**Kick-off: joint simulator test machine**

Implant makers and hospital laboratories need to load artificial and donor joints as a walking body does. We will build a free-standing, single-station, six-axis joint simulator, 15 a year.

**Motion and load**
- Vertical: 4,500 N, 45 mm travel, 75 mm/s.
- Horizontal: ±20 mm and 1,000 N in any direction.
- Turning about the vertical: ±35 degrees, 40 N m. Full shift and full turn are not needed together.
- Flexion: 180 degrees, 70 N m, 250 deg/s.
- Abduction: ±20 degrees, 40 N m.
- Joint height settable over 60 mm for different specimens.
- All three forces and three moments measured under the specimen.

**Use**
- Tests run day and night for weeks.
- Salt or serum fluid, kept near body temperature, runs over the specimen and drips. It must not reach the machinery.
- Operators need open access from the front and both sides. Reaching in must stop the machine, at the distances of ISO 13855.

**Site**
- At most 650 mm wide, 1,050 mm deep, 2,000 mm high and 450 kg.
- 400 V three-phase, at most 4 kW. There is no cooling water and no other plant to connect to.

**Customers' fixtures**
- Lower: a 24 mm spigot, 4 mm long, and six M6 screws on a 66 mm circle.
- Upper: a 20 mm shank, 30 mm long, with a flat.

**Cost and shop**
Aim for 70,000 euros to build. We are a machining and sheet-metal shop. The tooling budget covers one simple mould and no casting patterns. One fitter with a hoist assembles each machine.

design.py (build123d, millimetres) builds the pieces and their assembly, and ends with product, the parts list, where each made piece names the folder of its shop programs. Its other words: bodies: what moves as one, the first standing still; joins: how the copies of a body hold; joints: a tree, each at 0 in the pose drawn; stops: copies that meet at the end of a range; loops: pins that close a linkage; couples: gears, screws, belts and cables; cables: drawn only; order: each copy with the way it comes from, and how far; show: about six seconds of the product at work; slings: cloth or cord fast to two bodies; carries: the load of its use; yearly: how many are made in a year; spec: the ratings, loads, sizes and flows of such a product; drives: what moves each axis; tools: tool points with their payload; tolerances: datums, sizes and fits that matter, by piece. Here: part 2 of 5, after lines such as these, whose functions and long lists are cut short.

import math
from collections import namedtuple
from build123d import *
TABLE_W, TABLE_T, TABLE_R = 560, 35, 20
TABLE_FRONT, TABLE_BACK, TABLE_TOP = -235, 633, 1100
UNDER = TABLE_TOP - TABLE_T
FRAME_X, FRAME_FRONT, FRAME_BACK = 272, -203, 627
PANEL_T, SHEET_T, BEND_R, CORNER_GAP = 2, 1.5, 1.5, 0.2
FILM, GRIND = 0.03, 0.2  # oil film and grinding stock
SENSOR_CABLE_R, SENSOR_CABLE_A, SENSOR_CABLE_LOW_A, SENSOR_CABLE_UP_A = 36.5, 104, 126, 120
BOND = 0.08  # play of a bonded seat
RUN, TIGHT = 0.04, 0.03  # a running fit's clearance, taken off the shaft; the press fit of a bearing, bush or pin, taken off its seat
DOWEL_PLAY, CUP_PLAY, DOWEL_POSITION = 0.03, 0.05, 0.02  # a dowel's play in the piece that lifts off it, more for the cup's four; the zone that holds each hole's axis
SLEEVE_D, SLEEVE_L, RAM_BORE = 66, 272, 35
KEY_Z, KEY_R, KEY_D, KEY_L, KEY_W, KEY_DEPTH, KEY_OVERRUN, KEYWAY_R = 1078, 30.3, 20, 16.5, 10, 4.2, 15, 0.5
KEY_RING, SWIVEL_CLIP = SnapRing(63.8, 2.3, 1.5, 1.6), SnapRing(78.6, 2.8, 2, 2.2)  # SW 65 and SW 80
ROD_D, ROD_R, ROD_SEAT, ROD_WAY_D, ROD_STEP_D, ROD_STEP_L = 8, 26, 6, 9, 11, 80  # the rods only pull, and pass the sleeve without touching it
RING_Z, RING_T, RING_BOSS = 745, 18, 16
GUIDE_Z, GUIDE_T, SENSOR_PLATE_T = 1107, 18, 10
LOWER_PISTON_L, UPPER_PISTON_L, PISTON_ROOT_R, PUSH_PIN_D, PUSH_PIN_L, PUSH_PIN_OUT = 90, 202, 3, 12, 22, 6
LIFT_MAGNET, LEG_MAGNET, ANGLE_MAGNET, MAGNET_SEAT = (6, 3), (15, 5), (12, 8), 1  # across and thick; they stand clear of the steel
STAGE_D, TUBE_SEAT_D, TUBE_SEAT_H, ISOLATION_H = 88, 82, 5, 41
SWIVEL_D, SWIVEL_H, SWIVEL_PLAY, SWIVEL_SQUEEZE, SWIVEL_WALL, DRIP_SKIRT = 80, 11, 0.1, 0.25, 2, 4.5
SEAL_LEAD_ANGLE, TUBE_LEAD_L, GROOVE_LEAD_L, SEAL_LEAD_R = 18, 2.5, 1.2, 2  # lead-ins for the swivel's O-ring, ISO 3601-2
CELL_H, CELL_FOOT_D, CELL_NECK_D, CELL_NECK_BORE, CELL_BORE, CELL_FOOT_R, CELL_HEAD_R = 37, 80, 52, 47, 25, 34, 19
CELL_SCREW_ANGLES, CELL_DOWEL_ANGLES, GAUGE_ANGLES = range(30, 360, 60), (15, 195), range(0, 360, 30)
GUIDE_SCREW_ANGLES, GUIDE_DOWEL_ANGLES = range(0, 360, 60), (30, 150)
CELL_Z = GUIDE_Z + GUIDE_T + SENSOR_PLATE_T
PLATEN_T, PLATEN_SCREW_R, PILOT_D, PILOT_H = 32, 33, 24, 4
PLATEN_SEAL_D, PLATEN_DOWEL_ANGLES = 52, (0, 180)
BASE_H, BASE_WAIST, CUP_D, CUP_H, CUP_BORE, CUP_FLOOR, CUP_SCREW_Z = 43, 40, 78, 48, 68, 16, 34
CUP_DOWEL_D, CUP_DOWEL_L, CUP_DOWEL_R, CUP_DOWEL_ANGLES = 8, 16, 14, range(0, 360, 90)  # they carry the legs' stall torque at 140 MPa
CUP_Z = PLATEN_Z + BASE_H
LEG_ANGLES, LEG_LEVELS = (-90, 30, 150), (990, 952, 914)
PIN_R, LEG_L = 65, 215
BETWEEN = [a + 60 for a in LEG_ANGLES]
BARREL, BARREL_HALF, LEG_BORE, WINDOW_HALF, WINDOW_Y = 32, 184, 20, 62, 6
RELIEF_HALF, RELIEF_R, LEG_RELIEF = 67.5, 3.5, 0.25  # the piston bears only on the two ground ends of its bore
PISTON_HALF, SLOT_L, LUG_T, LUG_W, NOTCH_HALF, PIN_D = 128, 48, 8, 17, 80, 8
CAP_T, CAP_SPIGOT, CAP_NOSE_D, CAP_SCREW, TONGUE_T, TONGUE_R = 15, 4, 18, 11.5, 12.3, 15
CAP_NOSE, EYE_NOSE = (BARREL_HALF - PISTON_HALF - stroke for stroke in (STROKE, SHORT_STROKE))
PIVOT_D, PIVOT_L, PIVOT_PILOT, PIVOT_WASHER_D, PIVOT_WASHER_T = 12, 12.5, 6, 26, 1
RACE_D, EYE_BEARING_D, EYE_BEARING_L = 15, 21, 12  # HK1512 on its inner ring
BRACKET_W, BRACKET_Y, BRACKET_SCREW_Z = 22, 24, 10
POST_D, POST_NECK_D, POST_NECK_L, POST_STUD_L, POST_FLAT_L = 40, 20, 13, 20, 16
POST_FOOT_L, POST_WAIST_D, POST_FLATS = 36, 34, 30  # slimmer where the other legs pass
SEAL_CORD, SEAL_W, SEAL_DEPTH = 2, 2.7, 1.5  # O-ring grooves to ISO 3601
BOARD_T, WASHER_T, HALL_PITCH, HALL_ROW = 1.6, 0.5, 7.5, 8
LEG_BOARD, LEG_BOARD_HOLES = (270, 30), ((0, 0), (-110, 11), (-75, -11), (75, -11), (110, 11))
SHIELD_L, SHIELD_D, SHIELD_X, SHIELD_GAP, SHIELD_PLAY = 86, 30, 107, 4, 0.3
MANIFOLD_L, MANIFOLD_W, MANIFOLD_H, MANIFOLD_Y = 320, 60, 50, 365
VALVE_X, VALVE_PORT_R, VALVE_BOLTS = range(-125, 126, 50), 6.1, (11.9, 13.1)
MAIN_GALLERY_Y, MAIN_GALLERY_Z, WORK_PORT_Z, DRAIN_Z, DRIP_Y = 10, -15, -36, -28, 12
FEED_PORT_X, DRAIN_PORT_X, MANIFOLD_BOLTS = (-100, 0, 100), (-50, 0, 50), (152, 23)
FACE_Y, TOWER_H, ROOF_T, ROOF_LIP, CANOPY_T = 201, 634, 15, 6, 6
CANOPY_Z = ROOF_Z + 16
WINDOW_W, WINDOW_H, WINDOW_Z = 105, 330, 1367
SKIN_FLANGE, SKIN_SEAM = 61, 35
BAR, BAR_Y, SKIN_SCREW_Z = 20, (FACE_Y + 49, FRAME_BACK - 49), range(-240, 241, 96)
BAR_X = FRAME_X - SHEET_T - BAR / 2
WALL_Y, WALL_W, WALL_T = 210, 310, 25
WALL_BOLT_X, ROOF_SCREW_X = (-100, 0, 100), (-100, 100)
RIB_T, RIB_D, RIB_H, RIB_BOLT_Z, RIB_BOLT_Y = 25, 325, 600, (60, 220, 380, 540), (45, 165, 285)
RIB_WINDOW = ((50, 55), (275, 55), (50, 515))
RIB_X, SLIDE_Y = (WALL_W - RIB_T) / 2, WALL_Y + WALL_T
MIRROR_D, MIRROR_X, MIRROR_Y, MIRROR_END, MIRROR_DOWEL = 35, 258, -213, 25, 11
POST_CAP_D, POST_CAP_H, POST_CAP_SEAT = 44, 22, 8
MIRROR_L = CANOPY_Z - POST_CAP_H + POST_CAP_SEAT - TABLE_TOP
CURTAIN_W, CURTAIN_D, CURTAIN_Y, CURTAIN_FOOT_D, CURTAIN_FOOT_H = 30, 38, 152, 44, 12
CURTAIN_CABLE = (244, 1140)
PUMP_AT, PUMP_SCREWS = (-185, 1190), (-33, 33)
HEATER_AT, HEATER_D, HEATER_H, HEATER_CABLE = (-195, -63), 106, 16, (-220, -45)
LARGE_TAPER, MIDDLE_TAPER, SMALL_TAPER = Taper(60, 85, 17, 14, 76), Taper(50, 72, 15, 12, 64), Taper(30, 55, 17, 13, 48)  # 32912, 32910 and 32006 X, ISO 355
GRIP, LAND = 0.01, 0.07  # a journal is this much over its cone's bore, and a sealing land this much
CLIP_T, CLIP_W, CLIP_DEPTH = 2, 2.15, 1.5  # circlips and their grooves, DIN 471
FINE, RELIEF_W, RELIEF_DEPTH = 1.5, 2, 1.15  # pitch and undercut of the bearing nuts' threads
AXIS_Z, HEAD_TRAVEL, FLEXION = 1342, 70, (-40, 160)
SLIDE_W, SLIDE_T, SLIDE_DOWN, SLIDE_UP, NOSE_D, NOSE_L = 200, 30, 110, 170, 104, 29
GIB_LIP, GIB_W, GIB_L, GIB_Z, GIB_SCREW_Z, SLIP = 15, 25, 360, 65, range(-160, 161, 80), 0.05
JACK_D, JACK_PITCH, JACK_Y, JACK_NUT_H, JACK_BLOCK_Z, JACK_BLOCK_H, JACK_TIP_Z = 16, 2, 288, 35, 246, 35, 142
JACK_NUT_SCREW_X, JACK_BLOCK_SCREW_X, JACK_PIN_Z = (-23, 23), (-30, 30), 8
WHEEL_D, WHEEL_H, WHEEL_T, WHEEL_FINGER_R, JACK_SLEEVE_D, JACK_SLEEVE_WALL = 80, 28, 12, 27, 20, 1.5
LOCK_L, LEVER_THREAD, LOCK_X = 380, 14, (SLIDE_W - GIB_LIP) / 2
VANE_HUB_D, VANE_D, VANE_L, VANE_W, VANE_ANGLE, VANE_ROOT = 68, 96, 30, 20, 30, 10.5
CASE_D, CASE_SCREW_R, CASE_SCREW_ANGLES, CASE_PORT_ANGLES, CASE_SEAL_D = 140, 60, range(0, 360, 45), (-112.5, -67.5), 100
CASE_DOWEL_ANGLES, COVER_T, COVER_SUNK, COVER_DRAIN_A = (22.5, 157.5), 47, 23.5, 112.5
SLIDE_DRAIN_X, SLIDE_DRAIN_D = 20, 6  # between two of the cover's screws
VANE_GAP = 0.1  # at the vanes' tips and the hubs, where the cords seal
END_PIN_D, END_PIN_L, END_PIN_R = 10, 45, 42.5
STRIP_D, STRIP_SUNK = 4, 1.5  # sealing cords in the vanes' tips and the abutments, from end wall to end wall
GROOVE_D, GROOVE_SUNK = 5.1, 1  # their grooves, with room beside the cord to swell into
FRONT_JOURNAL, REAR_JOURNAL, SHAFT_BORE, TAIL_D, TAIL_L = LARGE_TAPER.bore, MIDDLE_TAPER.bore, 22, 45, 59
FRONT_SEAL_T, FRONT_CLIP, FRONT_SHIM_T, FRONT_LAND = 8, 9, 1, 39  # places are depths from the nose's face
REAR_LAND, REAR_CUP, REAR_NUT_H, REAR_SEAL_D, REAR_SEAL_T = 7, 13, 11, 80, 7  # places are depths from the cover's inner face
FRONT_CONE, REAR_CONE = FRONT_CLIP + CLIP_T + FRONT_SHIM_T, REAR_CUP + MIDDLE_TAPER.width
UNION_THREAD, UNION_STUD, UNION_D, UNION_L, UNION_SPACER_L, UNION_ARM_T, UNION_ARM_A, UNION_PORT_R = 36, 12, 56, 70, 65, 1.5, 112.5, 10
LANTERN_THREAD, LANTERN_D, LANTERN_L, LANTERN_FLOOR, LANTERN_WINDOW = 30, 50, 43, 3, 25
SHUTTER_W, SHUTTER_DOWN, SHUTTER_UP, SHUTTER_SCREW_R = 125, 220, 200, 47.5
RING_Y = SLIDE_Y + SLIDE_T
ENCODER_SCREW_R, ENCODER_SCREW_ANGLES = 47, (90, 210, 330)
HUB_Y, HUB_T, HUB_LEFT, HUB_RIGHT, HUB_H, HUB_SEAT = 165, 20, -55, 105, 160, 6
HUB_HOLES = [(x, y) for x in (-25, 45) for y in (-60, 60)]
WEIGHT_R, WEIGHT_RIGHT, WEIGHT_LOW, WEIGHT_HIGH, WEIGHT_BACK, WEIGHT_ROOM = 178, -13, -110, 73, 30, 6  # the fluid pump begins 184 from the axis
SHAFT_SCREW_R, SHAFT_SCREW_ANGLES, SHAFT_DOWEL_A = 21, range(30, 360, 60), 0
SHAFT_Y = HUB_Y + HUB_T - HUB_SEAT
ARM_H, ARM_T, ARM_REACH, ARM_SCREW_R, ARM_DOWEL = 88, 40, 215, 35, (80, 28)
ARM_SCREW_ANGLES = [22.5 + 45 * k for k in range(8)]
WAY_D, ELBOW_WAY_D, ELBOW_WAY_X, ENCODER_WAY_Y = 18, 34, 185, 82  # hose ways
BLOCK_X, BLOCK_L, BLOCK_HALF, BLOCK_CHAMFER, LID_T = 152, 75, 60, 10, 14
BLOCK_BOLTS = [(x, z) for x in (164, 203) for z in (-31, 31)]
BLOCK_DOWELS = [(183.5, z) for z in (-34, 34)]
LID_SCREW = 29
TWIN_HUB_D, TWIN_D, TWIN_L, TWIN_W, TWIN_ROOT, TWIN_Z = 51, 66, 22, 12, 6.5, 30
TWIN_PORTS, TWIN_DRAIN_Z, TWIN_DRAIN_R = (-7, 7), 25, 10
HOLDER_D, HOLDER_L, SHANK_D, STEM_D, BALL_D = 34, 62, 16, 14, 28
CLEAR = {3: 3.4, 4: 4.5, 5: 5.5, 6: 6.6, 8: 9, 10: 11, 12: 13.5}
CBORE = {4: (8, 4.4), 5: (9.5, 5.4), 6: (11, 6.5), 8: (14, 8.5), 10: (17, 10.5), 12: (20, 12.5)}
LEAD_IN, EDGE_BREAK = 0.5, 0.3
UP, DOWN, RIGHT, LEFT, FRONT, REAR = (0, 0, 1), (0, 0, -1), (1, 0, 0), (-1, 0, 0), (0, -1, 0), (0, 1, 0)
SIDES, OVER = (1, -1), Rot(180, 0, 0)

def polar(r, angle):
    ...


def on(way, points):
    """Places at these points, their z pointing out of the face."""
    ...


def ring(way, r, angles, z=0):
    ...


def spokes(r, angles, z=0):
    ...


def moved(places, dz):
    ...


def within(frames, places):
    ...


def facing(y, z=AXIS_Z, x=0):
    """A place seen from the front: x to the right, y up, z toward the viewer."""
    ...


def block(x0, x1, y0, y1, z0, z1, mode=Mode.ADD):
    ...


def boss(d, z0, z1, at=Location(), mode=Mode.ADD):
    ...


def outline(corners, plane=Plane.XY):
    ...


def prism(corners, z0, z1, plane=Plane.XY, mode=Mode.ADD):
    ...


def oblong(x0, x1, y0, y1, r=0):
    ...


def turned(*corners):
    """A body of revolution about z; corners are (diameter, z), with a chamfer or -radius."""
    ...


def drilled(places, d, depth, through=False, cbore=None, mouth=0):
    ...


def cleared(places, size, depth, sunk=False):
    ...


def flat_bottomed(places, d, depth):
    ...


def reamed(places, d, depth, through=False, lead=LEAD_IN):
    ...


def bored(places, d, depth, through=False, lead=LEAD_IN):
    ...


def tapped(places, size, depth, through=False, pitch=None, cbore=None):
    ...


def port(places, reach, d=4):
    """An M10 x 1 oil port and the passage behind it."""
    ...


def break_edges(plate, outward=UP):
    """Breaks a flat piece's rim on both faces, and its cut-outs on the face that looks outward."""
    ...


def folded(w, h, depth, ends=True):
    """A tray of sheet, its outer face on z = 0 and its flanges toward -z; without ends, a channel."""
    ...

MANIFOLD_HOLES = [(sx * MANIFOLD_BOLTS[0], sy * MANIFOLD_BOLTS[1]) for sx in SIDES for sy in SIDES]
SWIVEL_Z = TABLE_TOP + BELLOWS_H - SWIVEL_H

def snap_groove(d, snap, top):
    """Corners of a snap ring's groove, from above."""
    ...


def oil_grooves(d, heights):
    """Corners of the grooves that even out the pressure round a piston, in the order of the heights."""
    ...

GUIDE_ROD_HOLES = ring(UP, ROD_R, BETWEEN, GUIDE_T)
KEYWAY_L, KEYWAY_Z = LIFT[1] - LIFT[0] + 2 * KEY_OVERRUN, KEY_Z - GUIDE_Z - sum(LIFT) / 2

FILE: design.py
def make_upper_piston():  # one piece with its head, whose root bears the stage's rated side force at 170 MPa
    with BuildPart() as piston:
        d = RAM_BORE - RUN
        turned((0, GUIDE_T), (SLEEVE_D, GUIDE_T, LEAD_IN), (SLEEVE_D, 0, LEAD_IN), (d, 0, -PISTON_ROOT_R),
               *oil_grooves(d, [k - UPPER_PISTON_L for k in (26, 18, 10)]), (d, -UPPER_PISTON_L, 1), (0, -UPPER_PISTON_L))
        with BuildPart(mode=Mode.PRIVATE) as keyway:
            with BuildSketch():
                SlotOverall(KEYWAY_L, KEY_W)
            extrude(amount=2 * KEY_DEPTH)
            fillet(keyway.edges().group_by(Axis.Z)[0], KEYWAY_R)
        with Locations(spokes(RAM_BORE / 2 - KEY_DEPTH, LEG_ANGLES, KEYWAY_Z)):
            add(keyway.part, mode=Mode.SUBTRACT)
        cleared(GUIDE_ROD_HOLES, 5, GUIDE_T, sunk=True)
        tapped(ring(UP, ROD_R, GUIDE_SCREW_ANGLES, GUIDE_T), 6, GUIDE_T, True)
        reamed(ring(UP, ROD_R, GUIDE_DOWEL_ANGLES, GUIDE_T), 6, 8, lead=0.3)
        bored([Pos(0, 0, GUIDE_T)], PUSH_PIN_D, PUSH_PIN_L - PUSH_PIN_OUT)
    return piston.part


def make_lower_piston():
    with BuildPart() as piston:
        d = RAM_BORE - RUN
        turned((0, LOWER_PISTON_L), (d, LOWER_PISTON_L, 1), *oil_grooves(d, [LOWER_PISTON_L - k for k in (6, 12)]), (d, 0, 1), (0, 0))
        tapped(on(DOWN, [(0, 0, 0)]), 8, 14)
    return piston.part


def make_push_pin():  # centres the sensor plate on the piston
    with BuildPart() as pin:
        turned((0, 0), (PUSH_PIN_D - RUN, 0, 1), (PUSH_PIN_D - RUN, -PUSH_PIN_L, 1), (0, -PUSH_PIN_L))
    return pin.part


ROD_L = GUIDE_Z - RING_Z + ROD_SEAT


def make_tie_rod():
    with BuildPart() as rod:
        turned((0, ROD_L), (ROD_D - RUN, ROD_L, LEAD_IN), (ROD_D - RUN, 0, LEAD_IN), (0, 0))
        tapped(on(DOWN, [(0, 0, 0)]) + on(UP, [(0, 0, ROD_L)]), 5, 15)
    return rod.part


RING_ROD_HOLES = ring(DOWN, ROD_R, BETWEEN, -RING_T)
RING_CENTRE_HOLE = on(DOWN, [(0, 0, -RING_T - RING_BOSS)])
RING_MAGNET = spokes(SLEEVE_D / 2, LEG_ANGLES[:1], -RING_T / 2)


def make_guide_ring():
    with BuildPart() as guide:
        turned((0, -ROD_SEAT), (RAM_BORE, -ROD_SEAT), (RAM_BORE, 0, LEAD_IN), (SLEEVE_D, 0, LEAD_IN), (SLEEVE_D, -RING_T, LEAD_IN), (36, -RING_T), (36, -RING_T - RING_BOSS, 1), (0, -RING_T - RING_BOSS))
        bored(ring(UP, ROD_R, BETWEEN), ROD_D, ROD_SEAT)
        cleared(RING_ROD_HOLES, 5, RING_T - ROD_SEAT, sunk=True)
        cleared(RING_CENTRE_HOLE, 8, RING_T + RING_BOSS - ROD_SEAT, sunk=True)
        flat_bottomed(RING_MAGNET, LIFT_MAGNET[0] + 0.1, MAGNET_SEAT)
    return guide.part


SENSOR_CABLE_UP = polar(SENSOR_CABLE_R, SENSOR_CABLE_UP_A)
SENSOR_PLATE_HOLES = ring(UP, ROD_R, GUIDE_SCREW_ANGLES)
GUIDE_DOWELS, CELL_DOWELS = ring(UP, ROD_R, GUIDE_DOWEL_ANGLES), ring(UP, CELL_FOOT_R, CELL_DOWEL_ANGLES)


def make_sensor_plate():
    with BuildPart() as plate:
        seat = TUBE_SEAT_D - BOND
        turned((0, 0), (seat, 0, LEAD_IN), (seat, -TUBE_SEAT_H), (STAGE_D, -TUBE_SEAT_H), (STAGE_D, -SENSOR_PLATE_T, LEAD_IN), (0, -SENSOR_PLATE_T))
        cleared(SENSOR_PLATE_HOLES, 6, SENSOR_PLATE_T, sunk=True)
        tapped(ring(UP, CELL_FOOT_R, CELL_SCREW_ANGLES), 5, SENSOR_PLATE_T, True)
        reamed(GUIDE_DOWELS, 6, SENSOR_PLATE_T, True, lead=0)
        reamed(CELL_DOWELS, 5, SENSOR_PLATE_T, True, lead=0.3)
        drilled([Pos(*SENSOR_CABLE_UP)], 5, SENSOR_PLATE_T, True)
        bored(on(DOWN, [(0, 0, -SENSOR_PLATE_T)]), PUSH_PIN_D, PUSH_PIN_OUT + 0.2)
    return plate.part


CELL_FOOT_T, CELL_HEAD_T, GAUGE_Z = 8, 10, 17.5
CELL_FOOT_HOLES = ring(UP, CELL_FOOT_R, CELL_SCREW_ANGLES, CELL_FOOT_T)
CELL_HEAD_ANGLES = range(30, 360, 60)
PLATEN_DOWELS = ring(UP, CELL_HEAD_R, PLATEN_DOWEL_ANGLES)


def make_load_sensor():  # a thin tube between two flanges, gauged for three forces and three moments; it bears the legs' stall at 190 MPa
    with BuildPart() as sensor:
        neck = CELL_H - CELL_HEAD_T
        turned((CELL_BORE, CELL_H, LEAD_IN), (CELL_NECK_D, CELL_H, LEAD_IN), (CELL_NECK_D, CELL_FOOT_T, -3), (CELL_FOOT_D, CELL_FOOT_T, LEAD_IN), (CELL_FOOT_D, 0, LEAD_IN),
               (CELL_NECK_BORE, 0, LEAD_IN), (CELL_NECK_BORE, neck, -1), (CELL_BORE, neck))
        cleared(CELL_FOOT_HOLES, 5, CELL_FOOT_T)
        reamed(moved(CELL_DOWELS, CELL_FOOT_T), 5 + DOWEL_PLAY, CELL_FOOT_T, True, lead=0)
        tapped(ring(UP, CELL_HEAD_R, CELL_HEAD_ANGLES, CELL_H), 6, CELL_HEAD_T, True)
        reamed(moved(PLATEN_DOWELS, CELL_H), 6 - TIGHT, CELL_HEAD_T, True, lead=0.3)
        drilled([Pos(*SENSOR_CABLE_UP, CELL_FOOT_T)], 5, CELL_FOOT_T, True)
    return sensor.part


TUBE_Z = CELL_Z - TUBE_SEAT_H
SWIVEL_CLIP_Z = SWIVEL_Z + SWIVEL_H + SWIVEL_PLAY


def seal_lead(top, length):
    """Corners of a cone that opens the O-ring onto the swivel's journal, from above."""
    return [(SWIVEL_D - 2 * length * math.tan(math.radians(SEAL_LEAD_ANGLE)), top), (SWIVEL_D, top - length, -SEAL_LEAD_R)]


GROOVE_LEAD = seal_lead(SWIVEL_CLIP_Z - TUBE_Z, GROOVE_LEAD_L)  # the O-ring passes the snap ring's groove, whose lower flank bears nothing


def make_isolation_tube():  # the swivel's journal: it takes the bellows' pull past the sensor, and touches nothing that is weighed
    with BuildPart() as tube:
        bore, shoulder = SWIVEL_D - 2 * SWIVEL_WALL, SWIVEL_Z - TUBE_Z
        groove = snap_groove(SWIVEL_D, SWIVEL_CLIP, SWIVEL_CLIP_Z + SWIVEL_CLIP.groove - TUBE_Z)[:-1]
        turned((bore, ISOLATION_H), *seal_lead(ISOLATION_H, TUBE_LEAD_L), *groove, *GROOVE_LEAD, (SWIVEL_D, shoulder),
               (STAGE_D, shoulder, LEAD_IN), (STAGE_D, 0), (TUBE_SEAT_D, 0, LEAD_IN), (TUBE_SEAT_D, shoulder - SWIVEL_WALL), (bore, shoulder - SWIVEL_WALL))
    return tube.part


PLATEN_HOLES, PLATEN_SUNK = ring(UP, CELL_HEAD_R, CELL_HEAD_ANGLES), 16
HOLDER_ANGLES = range(0, 360, 60)


def make_specimen_plate():  # its skirt hangs free round the isolation tube and sheds the test fluid
    with BuildPart() as plate:
        rim = -PLATEN_T - DRIP_SKIRT
        turned((0, -PILOT_H - 0.5), (PILOT_D, -PILOT_H - 0.5), (PILOT_D, 0, LEAD_IN), (STAGE_D, 0, 1), (STAGE_D, rim, LEAD_IN), (0, rim))
        with BuildSketch(Plane.XY.offset(rim)):  # leaves the skirt, and a pilot for the sensor
            Circle(TUBE_SEAT_D / 2)
            Circle((CELL_BORE - RUN) / 2, mode=Mode.SUBTRACT)
        extrude(amount=DRIP_SKIRT, mode=Mode.SUBTRACT)
        with BuildSketch():  # an O-ring under the holder keeps the fluid from the screws' holes
            Circle(PLATEN_SEAL_D / 2 + SEAL_W)
            Circle(PLATEN_SEAL_D / 2, mode=Mode.SUBTRACT)
        extrude(amount=-SEAL_DEPTH, mode=Mode.SUBTRACT)
        reamed(ring(DOWN, CELL_HEAD_R, PLATEN_DOWEL_ANGLES, -PLATEN_T), 6 + DOWEL_PLAY, 9, lead=0.3)
        drilled(PLATEN_HOLES, CLEAR[6], PLATEN_T, True, cbore=(CBORE[6][0], PLATEN_SUNK))
        tapped(ring(UP, PLATEN_SCREW_R, HOLDER_ANGLES), 6, 12)
        for z, first in ((-10, 30), (-23, 0)):  # for the specimen bath's clamps
            tapped(spokes(STAGE_D / 2, range(first, 360, 60), z), 4, 6)
    return plate.part


BASE_FLANGE = 12
BASE_HOLES = ring(UP, PLATEN_SCREW_R, HOLDER_ANGLES, BASE_FLANGE)
CUP_DOWELS = ring(UP, CUP_DOWEL_R, CUP_DOWEL_ANGLES)


def make_holder_base():
    with BuildPart() as base:
        pilot = PILOT_D - RUN
        turned((0, BASE_H), (BASE_WAIST, BASE_H, LEAD_IN), (BASE_WAIST, BASE_H - 9), (52, BASE_FLANGE), (80, BASE_FLANGE, 1), (80, 0, LEAD_IN), (pilot, 0), (pilot, -PILOT_H, LEAD_IN), (0, -PILOT_H))
        cleared(BASE_HOLES, 6, BASE_FLANGE, sunk=True)
        tapped([Pos(0, 0, BASE_H)], 10, 18)
        reamed(moved(CUP_DOWELS, BASE_H), CUP_DOWEL_D - TIGHT, CUP_DOWEL_L / 2 + 1, lead=0)
    return base.part


CUP_SCREWS = spokes(CUP_D / 2, BETWEEN, CUP_SCREW_Z)


def make_potting_cup():
    with BuildPart() as cup:
        turned((0, CUP_FLOOR), (CUP_BORE, CUP_FLOOR), (CUP_BORE, CUP_H, LEAD_IN), (CUP_D, CUP_H, 1), (CUP_D, 0, 2), (0, 0))
        cleared([Pos(0, 0, CUP_FLOOR)], 10, CUP_FLOOR, sunk=True)
        bored(ring(DOWN, CUP_DOWEL_R, CUP_DOWEL_ANGLES), CUP_DOWEL_D + CUP_PLAY, CUP_DOWEL_L / 2 + 1, lead=0.3)
        tapped(CUP_SCREWS, 5, (CUP_D - CUP_BORE) / 2 + 0.2, True)
    return cup.part


def make_dummy_plateau():  # the lower half of a dummy joint
    with BuildPart() as plateau:
        d, top = CUP_BORE - 0.2, AXIS_Z - BALL_D / 2 - CUP_Z - CUP_FLOOR - 0.1
        turned((0, top), (42, top, -8), (d, top - 24, -20), (d, 0, 1), (0, 0))
    return plateau.part


# ================================================================ Planar legs

CAP_PATTERN = [(sx * CAP_SCREW, sy * CAP_SCREW) for sx in SIDES for sy in SIDES]
BARREL_ENDS = [Plane((s * BARREL_HALF, 0, 0), (0, s, 0), (s, 0, 0)).location for s in SIDES]  # the post's end first
LEG_BOARD_PLACE = facing(-BARREL / 2 - WASHER_T, 0)
LEG_BOARD_SCREWS = within(LEG_BOARD_PLACE, [Pos(x, y) for x, y in LEG_BOARD_HOLES])


def make_leg_cylinder():
    with BuildPart() as cylinder:
        half = BARREL / 2
        block(-BARREL_HALF, BARREL_HALF, -half, half, -half, half)
        prism(oblong(-WINDOW_HALF, WINDOW_HALF, WINDOW_Y, BARREL, 8.5), -half, half, mode=Mode.SUBTRACT)  # cut away beside the sleeve
        clear = LEG_BORE / 2 + LEG_RELIEF
        prism(oblong(-RELIEF_HALF, RELIEF_HALF, -clear, clear, RELIEF_R), -half, clear, Plane.XZ, Mode.SUBTRACT)
        bored(BARREL_ENDS, LEG_BORE, BARREL_HALF - RELIEF_HALF + RELIEF_R, True, lead=0)
        tapped(within(BARREL_ENDS, [Pos(*p) for p in CAP_PATTERN]), 4, 12)
        drilled(on(DOWN, [(0, 0, -half)]), PIN_D + 0.5, BARREL, True)  # way in for the pin
        middle, *outer = moved(LEG_BOARD_SCREWS, -WASHER_T)
        tapped([middle], 3, half - clear, True)  # beside the board's plug
        tapped(outer, 3, 7)
    return cylinder.part


PISTON_ENDS = [Pos(0, 0, PISTON_HALF), Pos(0, 0, -PISTON_HALF) * Rot(180, 0, 0)]


def make_leg_piston():  # along z; x points to the sleeve
    with BuildPart() as piston:
        d = LEG_BORE - RUN
        turned((0, PISTON_HALF), (d, PISTON_HALF, LEAD_IN), *oil_grooves(d, [PISTON_HALF - 5, PISTON_HALF - 10]),
               *oil_grooves(d, [10 - PISTON_HALF, 5 - PISTON_HALF]), (d, -PISTON_HALF, LEAD_IN), (0, -PISTON_HALF))
        block(WINDOW_Y, d, -d, d, -NOTCH_HALF, NOTCH_HALF, Mode.SUBTRACT)  # notched to clear the sleeve
        with BuildSketch(Plane.YZ):
            SlotOverall(SLOT_L, LUG_T + 0.2, rotation=90)
        extrude(amount=d, both=True, mode=Mode.SUBTRACT)
        reamed(on(REAR, [(0, LEG_BORE / 2, 0)]), PIN_D - TIGHT, LEG_BORE, True, lead=0)
        flat_bottomed(PISTON_ENDS, LEG_MAGNET[0] + 0.25, MAGNET_SEAT)
    return piston.part


CAP_HOLES = [Pos(x, y, CAP_T) for x, y in CAP_PATTERN]
CAP_PORT, EYE_PORT = on(FRONT, [(0, -BARREL / 2, CAP_T / 2)]), on(RIGHT, [(BARREL / 2, 0, CAP_T / 2)])  # the eye's faces inward, out of the next leg's way
EYE_Z = LEG_L - BARREL_HALF


def end_cap(oil_port, nose):
    """Closes the barrel; its nose is the piston's stop."""
    block(-BARREL / 2, BARREL / 2, -BARREL / 2, BARREL / 2, 0, CAP_T)
    boss(LEG_BORE + 2 * SEAL_W, 0, SEAL_DEPTH, mode=Mode.SUBTRACT)
    boss(LEG_BORE - RUN, -CAP_SPIGOT, SEAL_DEPTH)
    boss(CAP_NOSE_D, -nose, 0)
    cleared(CAP_HOLES, 4, CAP_T)
    port(oil_port, BARREL / 2 + 1)
    drilled(on(DOWN, [(0, 0, -nose)]), 4, nose + CAP_T / 2 + 1)
    flat_bottomed(on(DOWN, [(0, 0, -nose)]), LEG_MAGNET[0] + 1, LEG_MAGNET[1] - MAGNET_SEAT + 0.5)  # room for the piston's magnet


def make_cylinder_cap():
    with BuildPart() as cap:
        end_cap(CAP_PORT, CAP_NOSE)
    return cap.part


def make_cylinder_eye():
    with BuildPart() as eye:
        r = TONGUE_R
        prism([(-r, CAP_T), (r, CAP_T), (r, EYE_Z + r, -r), (-r, EYE_Z + r, -r)], -TONGUE_T / 2, TONGUE_T / 2, Plane.XZ)
        end_cap(EYE_PORT, EYE_NOSE)
        bored(on(REAR, [(0, TONGUE_T / 2, EYE_Z)]), EYE_BEARING_D - TIGHT, TONGUE_T, True)
    return eye.part


SHIELDS = [LEG_BOARD_PLACE * Pos(s * SHIELD_X, 0, BOARD_T + SHIELD_GAP + SHEET_T) * Rot(0, 0, -90 * s) for s in SIDES]
SHIELD_HOLES = [Pos(s * y, x - SHIELD_X) for x, y in LEG_BOARD_HOLES if x > 0 for s in SIDES]  # both pairs, so that one shield serves both ends


def make_leg_shield():  # soft steel round a row of Hall sensors, where the legs cross: it keeps the next leg's magnet out
    with BuildPart() as shield:
        folded(BARREL + 2 * (SHIELD_PLAY + SHEET_T), SHIELD_L, SHIELD_D, ends=False)
        cleared(SHIELD_HOLES, 3, SHEET_T)
    return shield.part


BRACKET_HOLES = on(FRONT, [(0, BRACKET_Y, s * BRACKET_SCREW_Z) for s in SIDES])


def make_sleeve_bracket():  # its origin is the pin
    with BuildPart() as bracket:
        block(-BRACKET_W / 2, BRACKET_W / 2, BRACKET_Y, PIN_R - 25, -BARREL / 2, BARREL / 2)
        half = [(LUG_W / 2, -LUG_W / 2, -LUG_W / 2), (LUG_W / 2, BRACKET_Y - 10, -8), (BRACKET_W / 2, BRACKET_Y)]
        prism(half + [(-x, *rest) for x, *rest in half[::-1]], -LUG_T / 2, LUG_T / 2)
        boss(SLEEVE_D - RUN, -BARREL, BARREL, Pos(0, PIN_R), Mode.SUBTRACT)
        reamed([Pos(0, 0, LUG_T / 2)], 12 - TIGHT, LUG_T, True, lead=0.3)
        cleared(BRACKET_HOLES, 5, 9)
        reamed(on(REAR, [(0, PIN_R - SLEEVE_D / 2 + 0.5, 0)]), 6, 8.5, lead=0)  # a dowel takes the leg's force
    return bracket.part


def post_length(level):
    return UNDER - level - PIVOT_L / 2 - PIVOT_WASHER_T


def leg_post(level):
    """Hangs from the table by its M16 stud; the leg swings on a hardened ring, clamped by a shoulder screw that is piloted in its lower end."""
    with BuildPart() as post:
        end = -post_length(level)
        turned((0, POST_STUD_L), (16, POST_STUD_L, 1.5), (16, 4), (13, 4), (13, 0), (POST_D, 0, LEAD_IN), (POST_D, 6 - POST_FOOT_L), (POST_WAIST_D, -POST_FOOT_L),
               (POST_WAIST_D, end + POST_NECK_L, 1), (POST_NECK_D, end + POST_NECK_L), (POST_NECK_D, end, LEAD_IN), (PIVOT_D, end, 0.3), (PIVOT_D, end + PIVOT_PILOT), (0, end + PIVOT_PILOT))
        for side in SIDES:  # spanner flats
            block(side * POST_FLATS / 2, side * POST_D, -POST_D, POST_D, end + POST_NECK_L, end + POST_NECK_L + POST_FLAT_L, Mode.SUBTRACT)
        tapped(on(DOWN, [(0, 0, end + PIVOT_PILOT)]), 10, 19)
    return post.part


def make_short_leg_post():
    return leg_post(LEG_LEVELS[0])


def make_middle_leg_post():
    return leg_post(LEG_LEVELS[1])


def make_long_leg_post():
    return leg_post(LEG_LEVELS[2])


VALVES = [Pos(x, 0, -MANIFOLD_H) * Rot(180, 0, 0) for x in VALVE_X]
VALVE_HOLES = [Pos(sx * VALVE_BOLTS[0], sy * VALVE_BOLTS[1]) for sx in SIDES for sy in SIDES]
A_PORTS = on(FRONT, [(x - VALVE_PORT_R, -MANIFOLD_W / 2, WORK_PORT_Z) for x in VALVE_X])
B_PORTS = on(REAR, [(x + VALVE_PORT_R, MANIFOLD_W / 2, WORK_PORT_Z) for x in VALVE_X])
FEED_PORTS = on(FRONT, [(x, -MANIFOLD_W / 2, MAIN_GALLERY_Z) for x in FEED_PORT_X])
DRAIN_PORTS = on(REAR, [(x, MANIFOLD_W / 2, DRAIN_Z) for x in DRAIN_PORT_X])
MAIN_PORTS, MAIN_PLUGS = ([Plane((s * MANIFOLD_L / 2, way * s * MAIN_GALLERY_Y, MAIN_GALLERY_Z), DOWN, (s, 0, 0)).location for s in SIDES] for way in (-1, 1))
MANIFOLD_SCREWS = on(DOWN, [(x, y, -MANIFOLD_H) for x, y in MANIFOLD_HOLES])


def make_manifold():  # pressure runs in the front gallery, return in the rear one
    with BuildPart() as manifold:
        block(-MANIFOLD_L / 2, MANIFOLD_L / 2, -MANIFOLD_W / 2, MANIFOLD_W / 2, -MANIFOLD_H, 0)
        drilled(MAIN_PORTS, 13, MANIFOLD_L, True)
        tapped(MAIN_PORTS + MAIN_PLUGS, 16, 13, pitch=1.5)
        drilled(within(VALVES, [Pos(0, s * VALVE_PORT_R) for s in SIDES]), 3.8, MANIFOLD_H + MAIN_GALLERY_Z)
        drilled(within(VALVES, [Pos(s * VALVE_PORT_R, 0) for s in SIDES]), 3.8, MANIFOLD_H + WORK_PORT_Z + 1)
        tapped(within(VALVES, VALVE_HOLES), 4, 7.5)
        port(A_PORTS + B_PORTS, MANIFOLD_W / 2 + 1)
        port(FEED_PORTS, MANIFOLD_W / 2 - MAIN_GALLERY_Y)
        port(DRAIN_PORTS, MANIFOLD_W / 2 - DRIP_Y + 1)  # the case drains drip into the pan, so no lip seal bears the return's pressure
        drilled(on(DOWN, [(x, DRIP_Y, -MANIFOLD_H) for x in DRAIN_PORT_X]), 5, MANIFOLD_H + DRAIN_Z + 1)
        cleared(MANIFOLD_SCREWS, 6, MANIFOLD_H)
    return manifold.part


# ================================================================ Tower

AXIS_H = AXIS_Z - TABLE_TOP
GIB_SCREW_X = SLIDE_W / 2 + GIB_W / 2
WALL_RIB_HOLES = [Pos(s * RIB_X, z) for s in SIDES for z in RIB_BOLT_Z]
WALL_JACK_HOLES = [Pos(x, AXIS_H + JACK_BLOCK_Z + JACK_BLOCK_H / 2) for x in JACK_BLOCK_SCREW_X]

def make_tower_plate():  # the head's nose runs in its slot, whose ends are the stops
    with BuildPart() as plate:
        with BuildSketch():
            Rectangle(WALL_W, TOWER_H, align=(Align.CENTER, Align.MIN))
            with Locations((0, AXIS_H + HEAD_TRAVEL / 2)):
                SlotCenterToCenter(HEAD_TRAVEL - 0.4, NOSE_D + 0.4, rotation=90, mode=Mode.SUBTRACT)
        extrude(amount=-WALL_T)
        cleared(WALL_RIB_HOLES + WALL_JACK_HOLES, 10, WALL_T, sunk=True)
        tapped([Pos(s * GIB_SCREW_X, AXIS_H + GIB_Z + z) for s in SIDES for z in GIB_SCREW_Z], 8, WALL_T, True)
        tapped(on(FRONT, [(x, 0, -WALL_T / 2) for x in WALL_BOLT_X]), 10, 24)
        tapped(on(REAR, [(x, TOWER_H, -WALL_T / 2) for x in ROOF_SCREW_X]), 6, 17)
    return plate.part


def make_tower_rib():
    with BuildPart() as rib:
        with BuildSketch(Plane.XY.offset(-RIB_T / 2)):
            add(outline([(0, 0), (RIB_D, 0), (RIB_D, 60, -20), (60, RIB_H, -20), (0, RIB_H)]))
            add(outline([(*corner, -25) for corner in RIB_WINDOW]), mode=Mode.SUBTRACT)  # saves weight, and lets the cables through
        extrude(amount=RIB_T)
        tapped(on(LEFT, [(0, z, 0) for z in RIB_BOLT_Z]) + on(FRONT, [(y, 0, 0) for y in RIB_BOLT_Y]), 10, 24)
    return rib.part


def make_tower_bar():
    with BuildPart() as bar:
        block(-BAR / 2, BAR / 2, -BAR / 2, BAR / 2, 0, TOWER_H)
        tapped(on(DOWN, [(0, 0, 0)]) + on(UP, [(0, 0, TOWER_H)]), 6, 17)
        tapped(on(RIGHT, [(BAR / 2, 0, TOWER_H / 2 + z) for z in SKIN_SCREW_Z]), 4, 10)
    return bar.part


SKIN_Z, SKIN_H = TABLE_TOP + TOWER_H / 2, TOWER_H - 1
TOWER_MID_Y = (FACE_Y + FRAME_BACK) / 2
PUMP_PLACE = Pos(PUMP_AT[0], PUMP_AT[1] - SKIN_Z)
PUMP_HOLES = on(DOWN, [(PUMP_AT[0], PUMP_AT[1] + s - SKIN_Z, -SHEET_T) for s in PUMP_SCREWS])
CURTAIN_GROMMETS = [Pos(s * CURTAIN_CABLE[0], CURTAIN_CABLE[1] - SKIN_Z) for s in SIDES]
TOWER_SIDE_HOLES = [Pos(y - TOWER_MID_Y, z, PANEL_T) for y in BAR_Y for z in SKIN_SCREW_Z]


def tower_skin():
    folded(2 * FRAME_X, SKIN_H, SKIN_FLANGE, ends=False)
    for side in SIDES:
        cleared(on((side, 0, 0), [(side * FRAME_X, z, FACE_Y - BAR_Y[0]) for z in SKIN_SCREW_Z]), 4, SHEET_T)


def make_tower_face():
    with BuildPart() as face:
        tower_skin()
        z = WINDOW_Z - SKIN_Z
        prism(oblong(-WINDOW_W / 2, WINDOW_W / 2, z - WINDOW_H / 2, z + WINDOW_H / 2, 6), -SHEET_T, 0, mode=Mode.SUBTRACT)
        drilled([PUMP_PLACE], 44, SHEET_T, True)
        cleared(PUMP_HOLES, 4, SHEET_T)
        drilled(CURTAIN_GROMMETS, 10, SHEET_T, True)
    return face.part


def make_tower_back():  # the head's two locks come out through it
    with BuildPart() as back:
        tower_skin()
        cleared([Pos(s * LOCK_X, AXIS_Z + GIB_Z - SKIN_Z) for s in SIDES], 10, SHEET_T)
    return back.part


def make_tower_side():
    with BuildPart() as side:
        half = (FRAME_BACK - FACE_Y) / 2 - SKIN_SEAM
        prism(oblong(-half, half, -SKIN_H / 2, SKIN_H / 2, 2), 0, PANEL_T)
        break_edges(side)
        cleared(TOWER_SIDE_HOLES, 4, PANEL_T)
    return side.part


ROOF_HOLES = [Pos(x, y - TOWER_MID_Y, ROOF_T) for x, y in [(s * BAR_X, y) for s in SIDES for y in BAR_Y] + [(x, WALL_Y + WALL_T / 2) for x in ROOF_SCREW_X]]
CANOPY_HOLES = [Pos(s * MIRROR_X, y, CANOPY_T) for y in (MIRROR_Y, CURTAIN_Y) for s in SIDES]


def make_roof():
    with BuildPart() as roof:
        half = (FRAME_BACK - FACE_Y) / 2 + ROOF_LIP
        prism(oblong(-TABLE_W / 2, TABLE_W / 2, -half, half, 5), 0, ROOF_T)
        boss(WHEEL_D + 3, 0, ROOF_T, Pos(0, JACK_Y - TOWER_MID_Y), Mode.SUBTRACT)  # the jack's wheel lies in it
        break_edges(roof)
        cleared(ROOF_HOLES, 6, ROOF_T, sunk=True)
    return roof.part


def make_canopy():
    with BuildPart() as canopy:
        w, back = TABLE_W / 2, FACE_Y - ROOF_LIP
        prism([(-w, TABLE_FRONT, -TABLE_R), (w, TABLE_FRONT, -TABLE_R), (w, back, -5), (-w, back, -5)], 0, CANOPY_T)
        drilled(CANOPY_HOLES, 7.5, CANOPY_T, True)
    return canopy.part


def make_mirror_post():  # cut away toward +x, for the mirror that folds the light curtain's beams
    with BuildPart() as post:
        boss(MIRROR_D, 0, MIRROR_L)
        block(0, MIRROR_D, -MIRROR_D, MIRROR_D, MIRROR_END, MIRROR_L - MIRROR_END, Mode.SUBTRACT)
        tapped(on(DOWN, [(0, 0, 0)]), 8, 17)
        reamed(on(DOWN, [(-MIRROR_DOWEL, 0, 0)]), 4, 8)
        tapped([Pos(0, 0, MIRROR_L)], 6, 16)
    return post.part


def make_post_cap():
    with BuildPart() as cap:
        turned((CLEAR[6], POST_CAP_H), (POST_CAP_D, POST_CAP_H, 1), (POST_CAP_D, 0, 1), (MIRROR_D + 0.3, 0, LEAD_IN), (MIRROR_D + 0.3, POST_CAP_SEAT), (CLEAR[6], POST_CAP_SEAT))
    return cap.part


def make_curtain_foot():
    with BuildPart() as foot:
        turned((CLEAR[6], CURTAIN_FOOT_H), (CURTAIN_FOOT_D, CURTAIN_FOOT_H, 1), (CURTAIN_FOOT_D, 0, LEAD_IN), (CLEAR[6], 0))
    return foot.part


HEATER_ROOM = 6


def make_reservoir_plate():  # warms the reservoir of the specimen's fluid, which the screw's head centres; its narrow rim loses little heat to the table
    with BuildPart() as plate:
        turned((CLEAR[5], HEATER_H), (HEATER_D - 16, HEATER_H), (HEATER_D, HEATER_H - 5), (HEATER_D, 0, LEAD_IN), (HEATER_D - 5, 0), (HEATER_D - 5, HEATER_ROOM), (CLEAR[5], HEATER_ROOM))
    return plate.part


# ================================================================ Head slide and flexion actuator, seen from the front

SHUTTER_ANGLES = range(45, 360, 90)
JACK_NUT_Z = SLIDE_UP - JACK_NUT_H / 2
SLIDE_DRAIN = on(FRONT, [(SLIDE_DRAIN_X, -SLIDE_DOWN, -9)])
END_PIN_A, END_PIN_IN = math.degrees(math.asin((VANE_W + END_PIN_D) / 2 / END_PIN_R)), (END_PIN_L - VANE_L) / 2
END_PIN_ANGLES = (VANE_ANGLE + FLEXION[0] - END_PIN_A, VANE_ANGLE + FLEXION[1] + END_PIN_A)  # the vane meets a pin at each end of its range


def make_head_slide():  # also the flexion actuator's front wall
    with BuildPart() as slide:
        prism(oblong(-SLIDE_W / 2, SLIDE_W / 2, -SLIDE_DOWN, SLIDE_UP, 3), -SLIDE_T, 0)
        boss(NOSE_D, 0, NOSE_L)
        cup = FRONT_CONE + LARGE_TAPER.width
        bored([Pos(0, 0, NOSE_L)], LARGE_TAPER.outside - TIGHT, cup)
        bored([Pos(0, 0, NOSE_L - cup)], LARGE_TAPER.shoulder, FRONT_LAND - cup, lead=0)
        bored([Pos(0, 0, NOSE_L - FRONT_LAND)], FRONT_JOURNAL + LAND, SLIDE_T + NOSE_L - FRONT_LAND, True, lead=0)
        reamed(ring(DOWN, END_PIN_R, END_PIN_ANGLES, -SLIDE_T), END_PIN_D - TIGHT, END_PIN_IN + 1, lead=0)
        tapped(ring(UP, SHUTTER_SCREW_R, SHUTTER_ANGLES, NOSE_L), 4, 9.5)
        tapped(ring(DOWN, CASE_SCREW_R, CASE_SCREW_ANGLES, -SLIDE_T), 8, 19)
        reamed(ring(UP, CASE_SCREW_R, CASE_DOWEL_ANGLES), 8, SLIDE_T, True, lead=0)  # from the front, with the bearing's seat
        tapped(on(DOWN, [(x, JACK_NUT_Z, -SLIDE_T) for x in JACK_NUT_SCREW_X]), 10, 23)
        port(SLIDE_DRAIN, SLIDE_DOWN - FRONT_JOURNAL / 2, SLIDE_DRAIN_D)  # case drain
    return slide.part


GIB_HOLES = on(DOWN, [(GIB_W / 2, z, -SLIDE_T - GIB_LIP) for z in GIB_SCREW_Z])
GIB_LOCK = on(DOWN, [(LOCK_X - SLIDE_W / 2, 0, -SLIDE_T - GIB_LIP)])


def make_gib():
    with BuildPart() as gib:
        block(SLIP, GIB_W, -GIB_L / 2, GIB_L / 2, -SLIDE_T - GIB_LIP, 0)
        block(-GIB_LIP, GIB_W, -GIB_L / 2, GIB_L / 2, -SLIDE_T - GIB_LIP, -SLIDE_T - SLIP)
        cleared(GIB_HOLES, 8, SLIDE_T + GIB_LIP)
        tapped(GIB_LOCK, 8, GIB_LIP, True)  # its screw presses the slide against the tower plate
    return gib.part


JACK_NUT_D = 40
JACK_NUT_HOLES = on(DOWN, [(x, 0, -JACK_NUT_D) for x in JACK_NUT_SCREW_X])


def make_jack_nut():
    with BuildPart() as nut:
        block(-35, 35, -JACK_NUT_H / 2, JACK_NUT_H / 2, -JACK_NUT_D, 0)
        cleared(JACK_NUT_HOLES, 10, JACK_NUT_D)
        tapped(on(REAR, [(0, JACK_NUT_H / 2, RING_Y - JACK_Y)]), JACK_D, JACK_NUT_H, True)
    return nut.part


def make_jack_block():
    with BuildPart() as bearing:
        prism([(-45, 0), (45, 0), (45, -75, 20), (-45, -75, 20)], -JACK_BLOCK_H / 2, JACK_BLOCK_H / 2, Plane.XZ)
        reamed(on(REAR, [(0, JACK_BLOCK_H / 2, SLIDE_Y - JACK_Y)]), JACK_D, JACK_BLOCK_H, True)
        tapped([Pos(x, 0) for x in JACK_BLOCK_SCREW_X], 10, 24)
    return bearing.part


JACK_TIP, WHEEL_Z = JACK_TIP_Z - JACK_BLOCK_Z, CANOPY_Z + CANOPY_T - WHEEL_H - AXIS_Z - JACK_BLOCK_Z
JACK_SLEEVE_L = WHEEL_Z - JACK_BLOCK_H - SLIP


def make_jack_screw():  # its collar bears up against the block
    with BuildPart() as screw:
        journal, top = JACK_D - RUN, WHEEL_Z + WHEEL_H
        turned((0, top), (12 - 0.02, top, LEAD_IN), (12 - 0.02, WHEEL_Z), (journal, WHEEL_Z, LEAD_IN), (journal, 0), (28, 0), (28, -5), (13, -5), (13, -10), (JACK_D, -10), (JACK_D, JACK_TIP, 1.5), (0, JACK_TIP))
        reamed(spokes(6, [0], WHEEL_Z + JACK_PIN_Z), 4 - TIGHT, 12, True, lead=0)
    return screw.part


def make_jack_sleeve():  # the wheel, and with it the head, rests on the block through this tube
    with BuildPart() as sleeve:
        with BuildSketch():
            Circle(JACK_SLEEVE_D / 2)
            Circle(JACK_SLEEVE_D / 2 - JACK_SLEEVE_WALL, mode=Mode.SUBTRACT)
        extrude(amount=JACK_SLEEVE_L)
    return sleeve.part


def make_jack_wheel():  # lies in the roof, and is cranked by its finger hole
    with BuildPart() as wheel:
        under = WHEEL_H - WHEEL_T
        turned((12, WHEEL_H, LEAD_IN), (WHEEL_D, WHEEL_H, -4), (WHEEL_D, under, -4), (28, under), (28, 0, LEAD_IN), (12, 0, LEAD_IN))
        reamed(spokes(14, [0], JACK_PIN_Z), 4, 28, True, lead=0)
        flat_bottomed(ring(UP, WHEEL_FINGER_R, [90], WHEEL_H), 18, WHEEL_T - 2)
    return wheel.part


def chamber(hub_d, tip_d, rib_w, root, ribs):
    """The room that hub and vanes sweep: a disc, less the fixed abutments, with the cutter's radius in its corners."""
    with BuildSketch() as room:
        Circle(tip_d / 2)
        for a in ribs:
            Rectangle(tip_d, rib_w, rotation=a, align=(Align.MIN, Align.CENTER), mode=Mode.SUBTRACT)
        fillet([v for v in room.vertices() if abs(Vector(v).length - tip_d / 2) < 0.01 and any(abs(abs(Vector(v).cross(Vector(polar(1, a))).Z) - rib_w / 2) < 0.01 for a in ribs)], root)
        Circle(hub_d / 2)
    return room.sketch


def vanes(hub_d, tip_d, vane_w, root, angles):
    """The rotor's section: a hub with its vanes, rounded at their roots."""
    with BuildSketch() as section:
        for a in angles:
            Rectangle(tip_d, vane_w, rotation=a, align=(Align.MIN, Align.CENTER))
        Circle(tip_d / 2, mode=Mode.INTERSECT)
        Circle(hub_d / 2)
        fillet([v for v in section.vertices() if abs(Vector(v).length - hub_d / 2) < 0.01 and any(abs(abs(Vector(v).cross(Vector(polar(1, a))).Z) - vane_w / 2) < 0.01 for a in angles)], root)
    return section.sketch


def between_vanes(section, tip_d, z0, z1):
    with BuildSketch(Plane.XY.offset(z0)) as waste:
        Circle(tip_d)
        add(section, mode=Mode.SUBTRACT)
    extrude(waste.sketch, z1 - z0, dir=UP, mode=Mode.SUBTRACT)


CASE_L = VANE_L + 2 * FILM
CASE_PORTS = spokes(CASE_D / 2, CASE_PORT_ANGLES, -CASE_L / 2)
CASE_STRIP, CASE_GROOVE = (ring(UP, VANE_HUB_D / 2 + sunk, [-90]) for sunk in (STRIP_SUNK, GROOVE_SUNK))


def make_vane_ring():
    with BuildPart() as case:
        boss(CASE_D, -CASE_L, 0)
        extrude(chamber(VANE_HUB_D, VANE_D, 16, 6.5, [-90]), -CASE_L, mode=Mode.SUBTRACT)
        for z in (-SEAL_DEPTH, -CASE_L):
            with BuildSketch(Plane.XY.offset(z)):
                Circle(CASE_SEAL_D / 2 + SEAL_W)
                Circle(CASE_SEAL_D / 2, mode=Mode.SUBTRACT)
            extrude(amount=SEAL_DEPTH, mode=Mode.SUBTRACT)
        cleared(ring(UP, CASE_SCREW_R, CASE_SCREW_ANGLES), 8, CASE_L)
        reamed(ring(UP, CASE_SCREW_R, CASE_DOWEL_ANGLES), 8, CASE_L, True)
        drilled(CASE_GROOVE, GROOVE_D, CASE_L, True)
        port(CASE_PORTS, (CASE_D - VANE_D) / 2 + 2, 5)
    return case.part


COVER_HOLES = ring(DOWN, CASE_SCREW_R, CASE_SCREW_ANGLES, -COVER_T)
COVER_DRAIN = spokes(CASE_D / 2, [COVER_DRAIN_A], -(REAR_LAND + REAR_CUP) / 2)
UNION_SCREW = ring(DOWN, CASE_SCREW_R, [UNION_ARM_A], -COVER_T)
ENCODER_HOLES = ring(DOWN, ENCODER_SCREW_R, ENCODER_SCREW_ANGLES, -COVER_T)


def make_vane_cover():
    with BuildPart() as cover:
        land, room, seat, seal = REAR_JOURNAL + LAND, MIDDLE_TAPER.shoulder, MIDDLE_TAPER.outside - TIGHT, REAR_SEAL_D - TIGHT
        mouth = -REAR_CUP - MIDDLE_TAPER.cup_w - 1
        turned((land, 0), (CASE_D, 0, LEAD_IN), (CASE_D, -COVER_T, 1), (seal, -COVER_T, LEAD_IN), (seal, mouth), (seat, mouth, LEAD_IN), (seat, -REAR_CUP),
               (room, -REAR_CUP), (room, -REAR_LAND), (land, -REAR_LAND))
        drilled(COVER_HOLES, CLEAR[8], COVER_T, True, cbore=(CBORE[8][0], COVER_SUNK))
        reamed(ring(UP, CASE_SCREW_R, CASE_DOWEL_ANGLES), 8, 12)
        flat_bottomed(ring(UP, END_PIN_R, END_PIN_ANGLES), END_PIN_D + 0.05, END_PIN_IN + 0.5)
        tapped(ENCODER_HOLES, 3, 8)
        tapped(UNION_SCREW, 6, 13)
        port(COVER_DRAIN, (CASE_D - room) / 2 + 1)
    return cover.part


VANE_FRONT = SHAFT_Y - RING_Y - FILM
SHAFT_END = VANE_FRONT - VANE_L - TAIL_L
FRONT_GROOVE, REAR_THREAD = SHAFT_Y - SLIDE_Y + NOSE_L - FRONT_CLIP, VANE_FRONT - VANE_L - REAR_CONE
REAR_THREAD_END = REAR_THREAD - REAR_NUT_H - 0.5
VANE_STRIP, VANE_GROOVE = (ring(DOWN, VANE_D / 2 - sunk, [VANE_ANGLE], VANE_FRONT - VANE_L) for sunk in (STRIP_SUNK, GROOVE_SUNK))


def clip_groove(d, z, way):
    """Corners from a seal's track, through a circlip's groove, to the journal behind it."""
    floor, far = d - 2 * CLIP_DEPTH, z + way * CLIP_W
    return [(d - RUN, z), (floor, z), (floor, far), (d + GRIP, far)]


def nut_relief(d, z, way):
    """Corners from a journal, through the undercut, to the bearing nut's thread that begins at z."""
    floor, near = d - 2 * RELIEF_DEPTH, z - way * RELIEF_W
    return [(d + GRIP, near), (floor, near), (floor, z), (d, z)]


def make_flexion_rotor():  # shaft and vane in one, of steel that is sold tempered, so that no quench warps the hub; the abduction actuator's hoses lie in it and turn with it
    with BuildPart() as rotor:
        tip, back, tail = VANE_D - 2 * VANE_GAP, VANE_FRONT - VANE_L, TAIL_D - RUN
        turned((SHAFT_BORE, 0, 1), (FRONT_JOURNAL - RUN, 0, 1), *clip_groove(FRONT_JOURNAL, FRONT_GROOVE, -1), (FRONT_JOURNAL + GRIP, VANE_FRONT), (tip, VANE_FRONT), (tip, back),
               (REAR_JOURNAL + GRIP, back), *nut_relief(REAR_JOURNAL, REAR_THREAD, -1), (REAR_JOURNAL, REAR_THREAD_END, 1), (tail, REAR_THREAD_END), (tail, SHAFT_END, 1), (SHAFT_BORE, SHAFT_END))
        tapped(on(DOWN, [(0, 0, SHAFT_END)]), LANTERN_THREAD, UNION_STUD + 2, pitch=FINE)
        between_vanes(vanes(VANE_HUB_D - 2 * VANE_GAP, VANE_D, VANE_W, VANE_ROOT, [VANE_ANGLE]), VANE_D, back, VANE_FRONT)
        flat_bottomed(VANE_GROOVE, GROOVE_D, VANE_L + 0.5)
        tapped(ring(UP, SHAFT_SCREW_R, SHAFT_SCREW_ANGLES), 8, 17)
        reamed(ring(UP, SHAFT_SCREW_R, [SHAFT_DOWEL_A]), 6, 10)
    return rotor.part


LANTERN_WINDOWS = spokes(LANTERN_D / 2, (0, 120, 240), -LANTERN_FLOOR - LANTERN_WINDOW / 2 - 1)


def make_union_lantern():  # between the rotor and the rotary union; the abduction hoses' nuts are tightened through its windows
    with BuildPart() as lantern:
        relief, room = LANTERN_THREAD - 2 * RELIEF_DEPTH, UNION_THREAD - FINE
        turned((SHAFT_BORE, UNION_STUD, LEAD_IN), (LANTERN_THREAD, UNION_STUD, 1), (LANTERN_THREAD, RELIEF_W), (relief, RELIEF_W), (relief, 0), (LANTERN_D, 0, LEAD_IN),
               (LANTERN_D, -LANTERN_L, 1), (room, -LANTERN_L), (room, -LANTERN_FLOOR), (SHAFT_BORE, -LANTERN_FLOOR, 1))
        tapped(on(DOWN, [(0, 0, -LANTERN_L)]), UNION_THREAD, UNION_STUD + 1, pitch=FINE)
        drilled(LANTERN_WINDOWS, LANTERN_WINDOW, LANTERN_D / 3, True)
    return lantern.part


SHUTTER_HOLES = ring(UP, SHUTTER_SCREW_R, SHUTTER_ANGLES, PANEL_T)


def make_shutter():  # closes the tower's window at every height of the head
    with BuildPart() as shutter:
        prism(oblong(-SHUTTER_W / 2, SHUTTER_W / 2, -SHUTTER_DOWN, SHUTTER_UP, 5), 0, PANEL_T)
        drilled([Pos(0, 0, PANEL_T)], FRONT_JOURNAL + 2, PANEL_T, True)
        cleared(SHUTTER_HOLES, 4, PANEL_T)
    return shutter.part


# ================================================================ Gimbal

HUB_SCREWS = ring(UP, SHAFT_SCREW_R, SHAFT_SCREW_ANGLES)
HUB_DOWEL = ring(DOWN, SHAFT_SCREW_R, [SHAFT_DOWEL_A], HUB_SEAT - HUB_T)


def make_hub_plate():
    with BuildPart() as plate:
        prism(oblong(HUB_LEFT, HUB_RIGHT, -HUB_H / 2, HUB_H / 2, 10), -HUB_T, 0)
        bored(on(DOWN, [(0, 0, -HUB_T)]), FRONT_JOURNAL, HUB_SEAT)
        drilled([Location()], SHAFT_BORE, HUB_T - HUB_SEAT, True)
        cleared(HUB_SCREWS, 8, HUB_T - HUB_SEAT, sunk=True)
        reamed(HUB_DOWEL, 6, HUB_T - HUB_SEAT, True)
        reamed([Pos(*ARM_DOWEL)], 6, 10)
        tapped(ring(UP, ARM_SCREW_R, ARM_SCREW_ANGLES), 6, HUB_T, True)
        tapped([Pos(*p) for p in HUB_HOLES], 6, HUB_T, True)  # for counterweights and fixtures
    return plate.part


WEIGHT_HOLES = [Pos(x, y, ARM_T) for x, y in HUB_HOLES[:2]]


def make_counterweight():  # balances the gimbal's arms about the flexion axis; it hangs lower than it rises, since the upper holder stands above the axis
    with BuildPart() as weight:
        turned((0, ARM_T), (2 * WEIGHT_R, ARM_T, 1), (2 * WEIGHT_R, -WEIGHT_BACK, 1), (0, -WEIGHT_BACK))
        block(-2 * WEIGHT_R, WEIGHT_RIGHT, WEIGHT_LOW, WEIGHT_HIGH, -WEIGHT_R, WEIGHT_R, Mode.INTERSECT)
        block(HUB_LEFT - 2, WEIGHT_R, -WEIGHT_R, WEIGHT_R, -WEIGHT_R, 0, Mode.SUBTRACT)  # stepped round the hub plate's edge
        boss(ARM_H + 2 * WEIGHT_ROOM, 0, ARM_T, mode=Mode.SUBTRACT)  # clears the flexion arm's end and its plug
        cleared(WEIGHT_HOLES, 6, ARM_T, sunk=True)
    return weight.part


ARM_Y = HUB_Y - ARM_T
ARM_HOLES = on(FRONT, [(x, ARM_Y, z) for x, z in (polar(ARM_SCREW_R, a) for a in ARM_SCREW_ANGLES)])
BLOCK_HOLES, BLOCK_SUNK = on(REAR, [(x, HUB_Y, z) for x, z in BLOCK_BOLTS]), 35
WAY_Y = HUB_Y - ARM_T / 2
WAY_MOUTH = on(LEFT, [(-ARM_H / 2, WAY_Y, 0)])
ELBOW_DOWELS, HOUSING_DOWELS = on(FRONT, [(x, BLOCK_HALF, z) for x, z in BLOCK_DOWELS]), on(RIGHT, [(BLOCK_HALF, z, x - BLOCK_X) for x, z in BLOCK_DOWELS])


def make_flexion_arm():  # its origin is the gimbal's centre
    with BuildPart() as arm:
        half = ARM_H / 2
        prism([(-half, ARM_Y), (BLOCK_X, ARM_Y, -25), (BLOCK_X, BLOCK_HALF), (ARM_REACH, BLOCK_HALF), (ARM_REACH, HUB_Y, 2), (-half, HUB_Y)], -half, half)
        prism([(-half, -half, -half), (ARM_REACH, -half), (ARM_REACH, half), (-half, half, -half)], -HUB_Y, 0, Plane.XZ, Mode.INTERSECT)
        cleared(ARM_HOLES, 6, ARM_T, sunk=True)
        drilled(BLOCK_HOLES, CLEAR[10], HUB_Y - BLOCK_HALF, True, cbore=(CBORE[10][0], BLOCK_SUNK))
        reamed(ELBOW_DOWELS, 8 + DOWEL_PLAY, 12)
        reamed(on(REAR, [(ARM_DOWEL[0], HUB_Y, ARM_DOWEL[1])]), 6, 10)
        drilled(WAY_MOUTH, WAY_D, half + ELBOW_WAY_X)
        flat_bottomed(on(REAR, [(0, HUB_Y, 0)]), SHAFT_BORE, HUB_Y - WAY_Y + WAY_D / 2 + 1)
        flat_bottomed(on(FRONT, [(ELBOW_WAY_X, BLOCK_HALF, 0)]), ELBOW_WAY_D, WAY_Y + WAY_D / 2 + 1 - BLOCK_HALF)
        drilled(on(RIGHT, [(ARM_REACH, ENCODER_WAY_Y, 0)]), 8, ARM_REACH - ELBOW_WAY_X - 8)
    return arm.part


BLOCK_OUTLINE = [(-BLOCK_HALF, -ARM_H / 2, BLOCK_CHAMFER), (BLOCK_HALF, -ARM_H / 2), (BLOCK_HALF, ARM_H / 2), (-BLOCK_HALF, ARM_H / 2, BLOCK_CHAMFER)]
LID_PATTERN = [(sx * LID_SCREW, sy * LID_SCREW) for sx in SIDES for sy in SIDES]
TWIN_BACK = TWIN_Z + TWIN_L + 2 * FILM
BLOCK_PORTS, BLOCK_DRAIN = on(RIGHT, [(BLOCK_HALF, y, TWIN_Z + TWIN_L / 2) for y in TWIN_PORTS]), on(RIGHT, [(BLOCK_HALF, 0, TWIN_DRAIN_Z)])
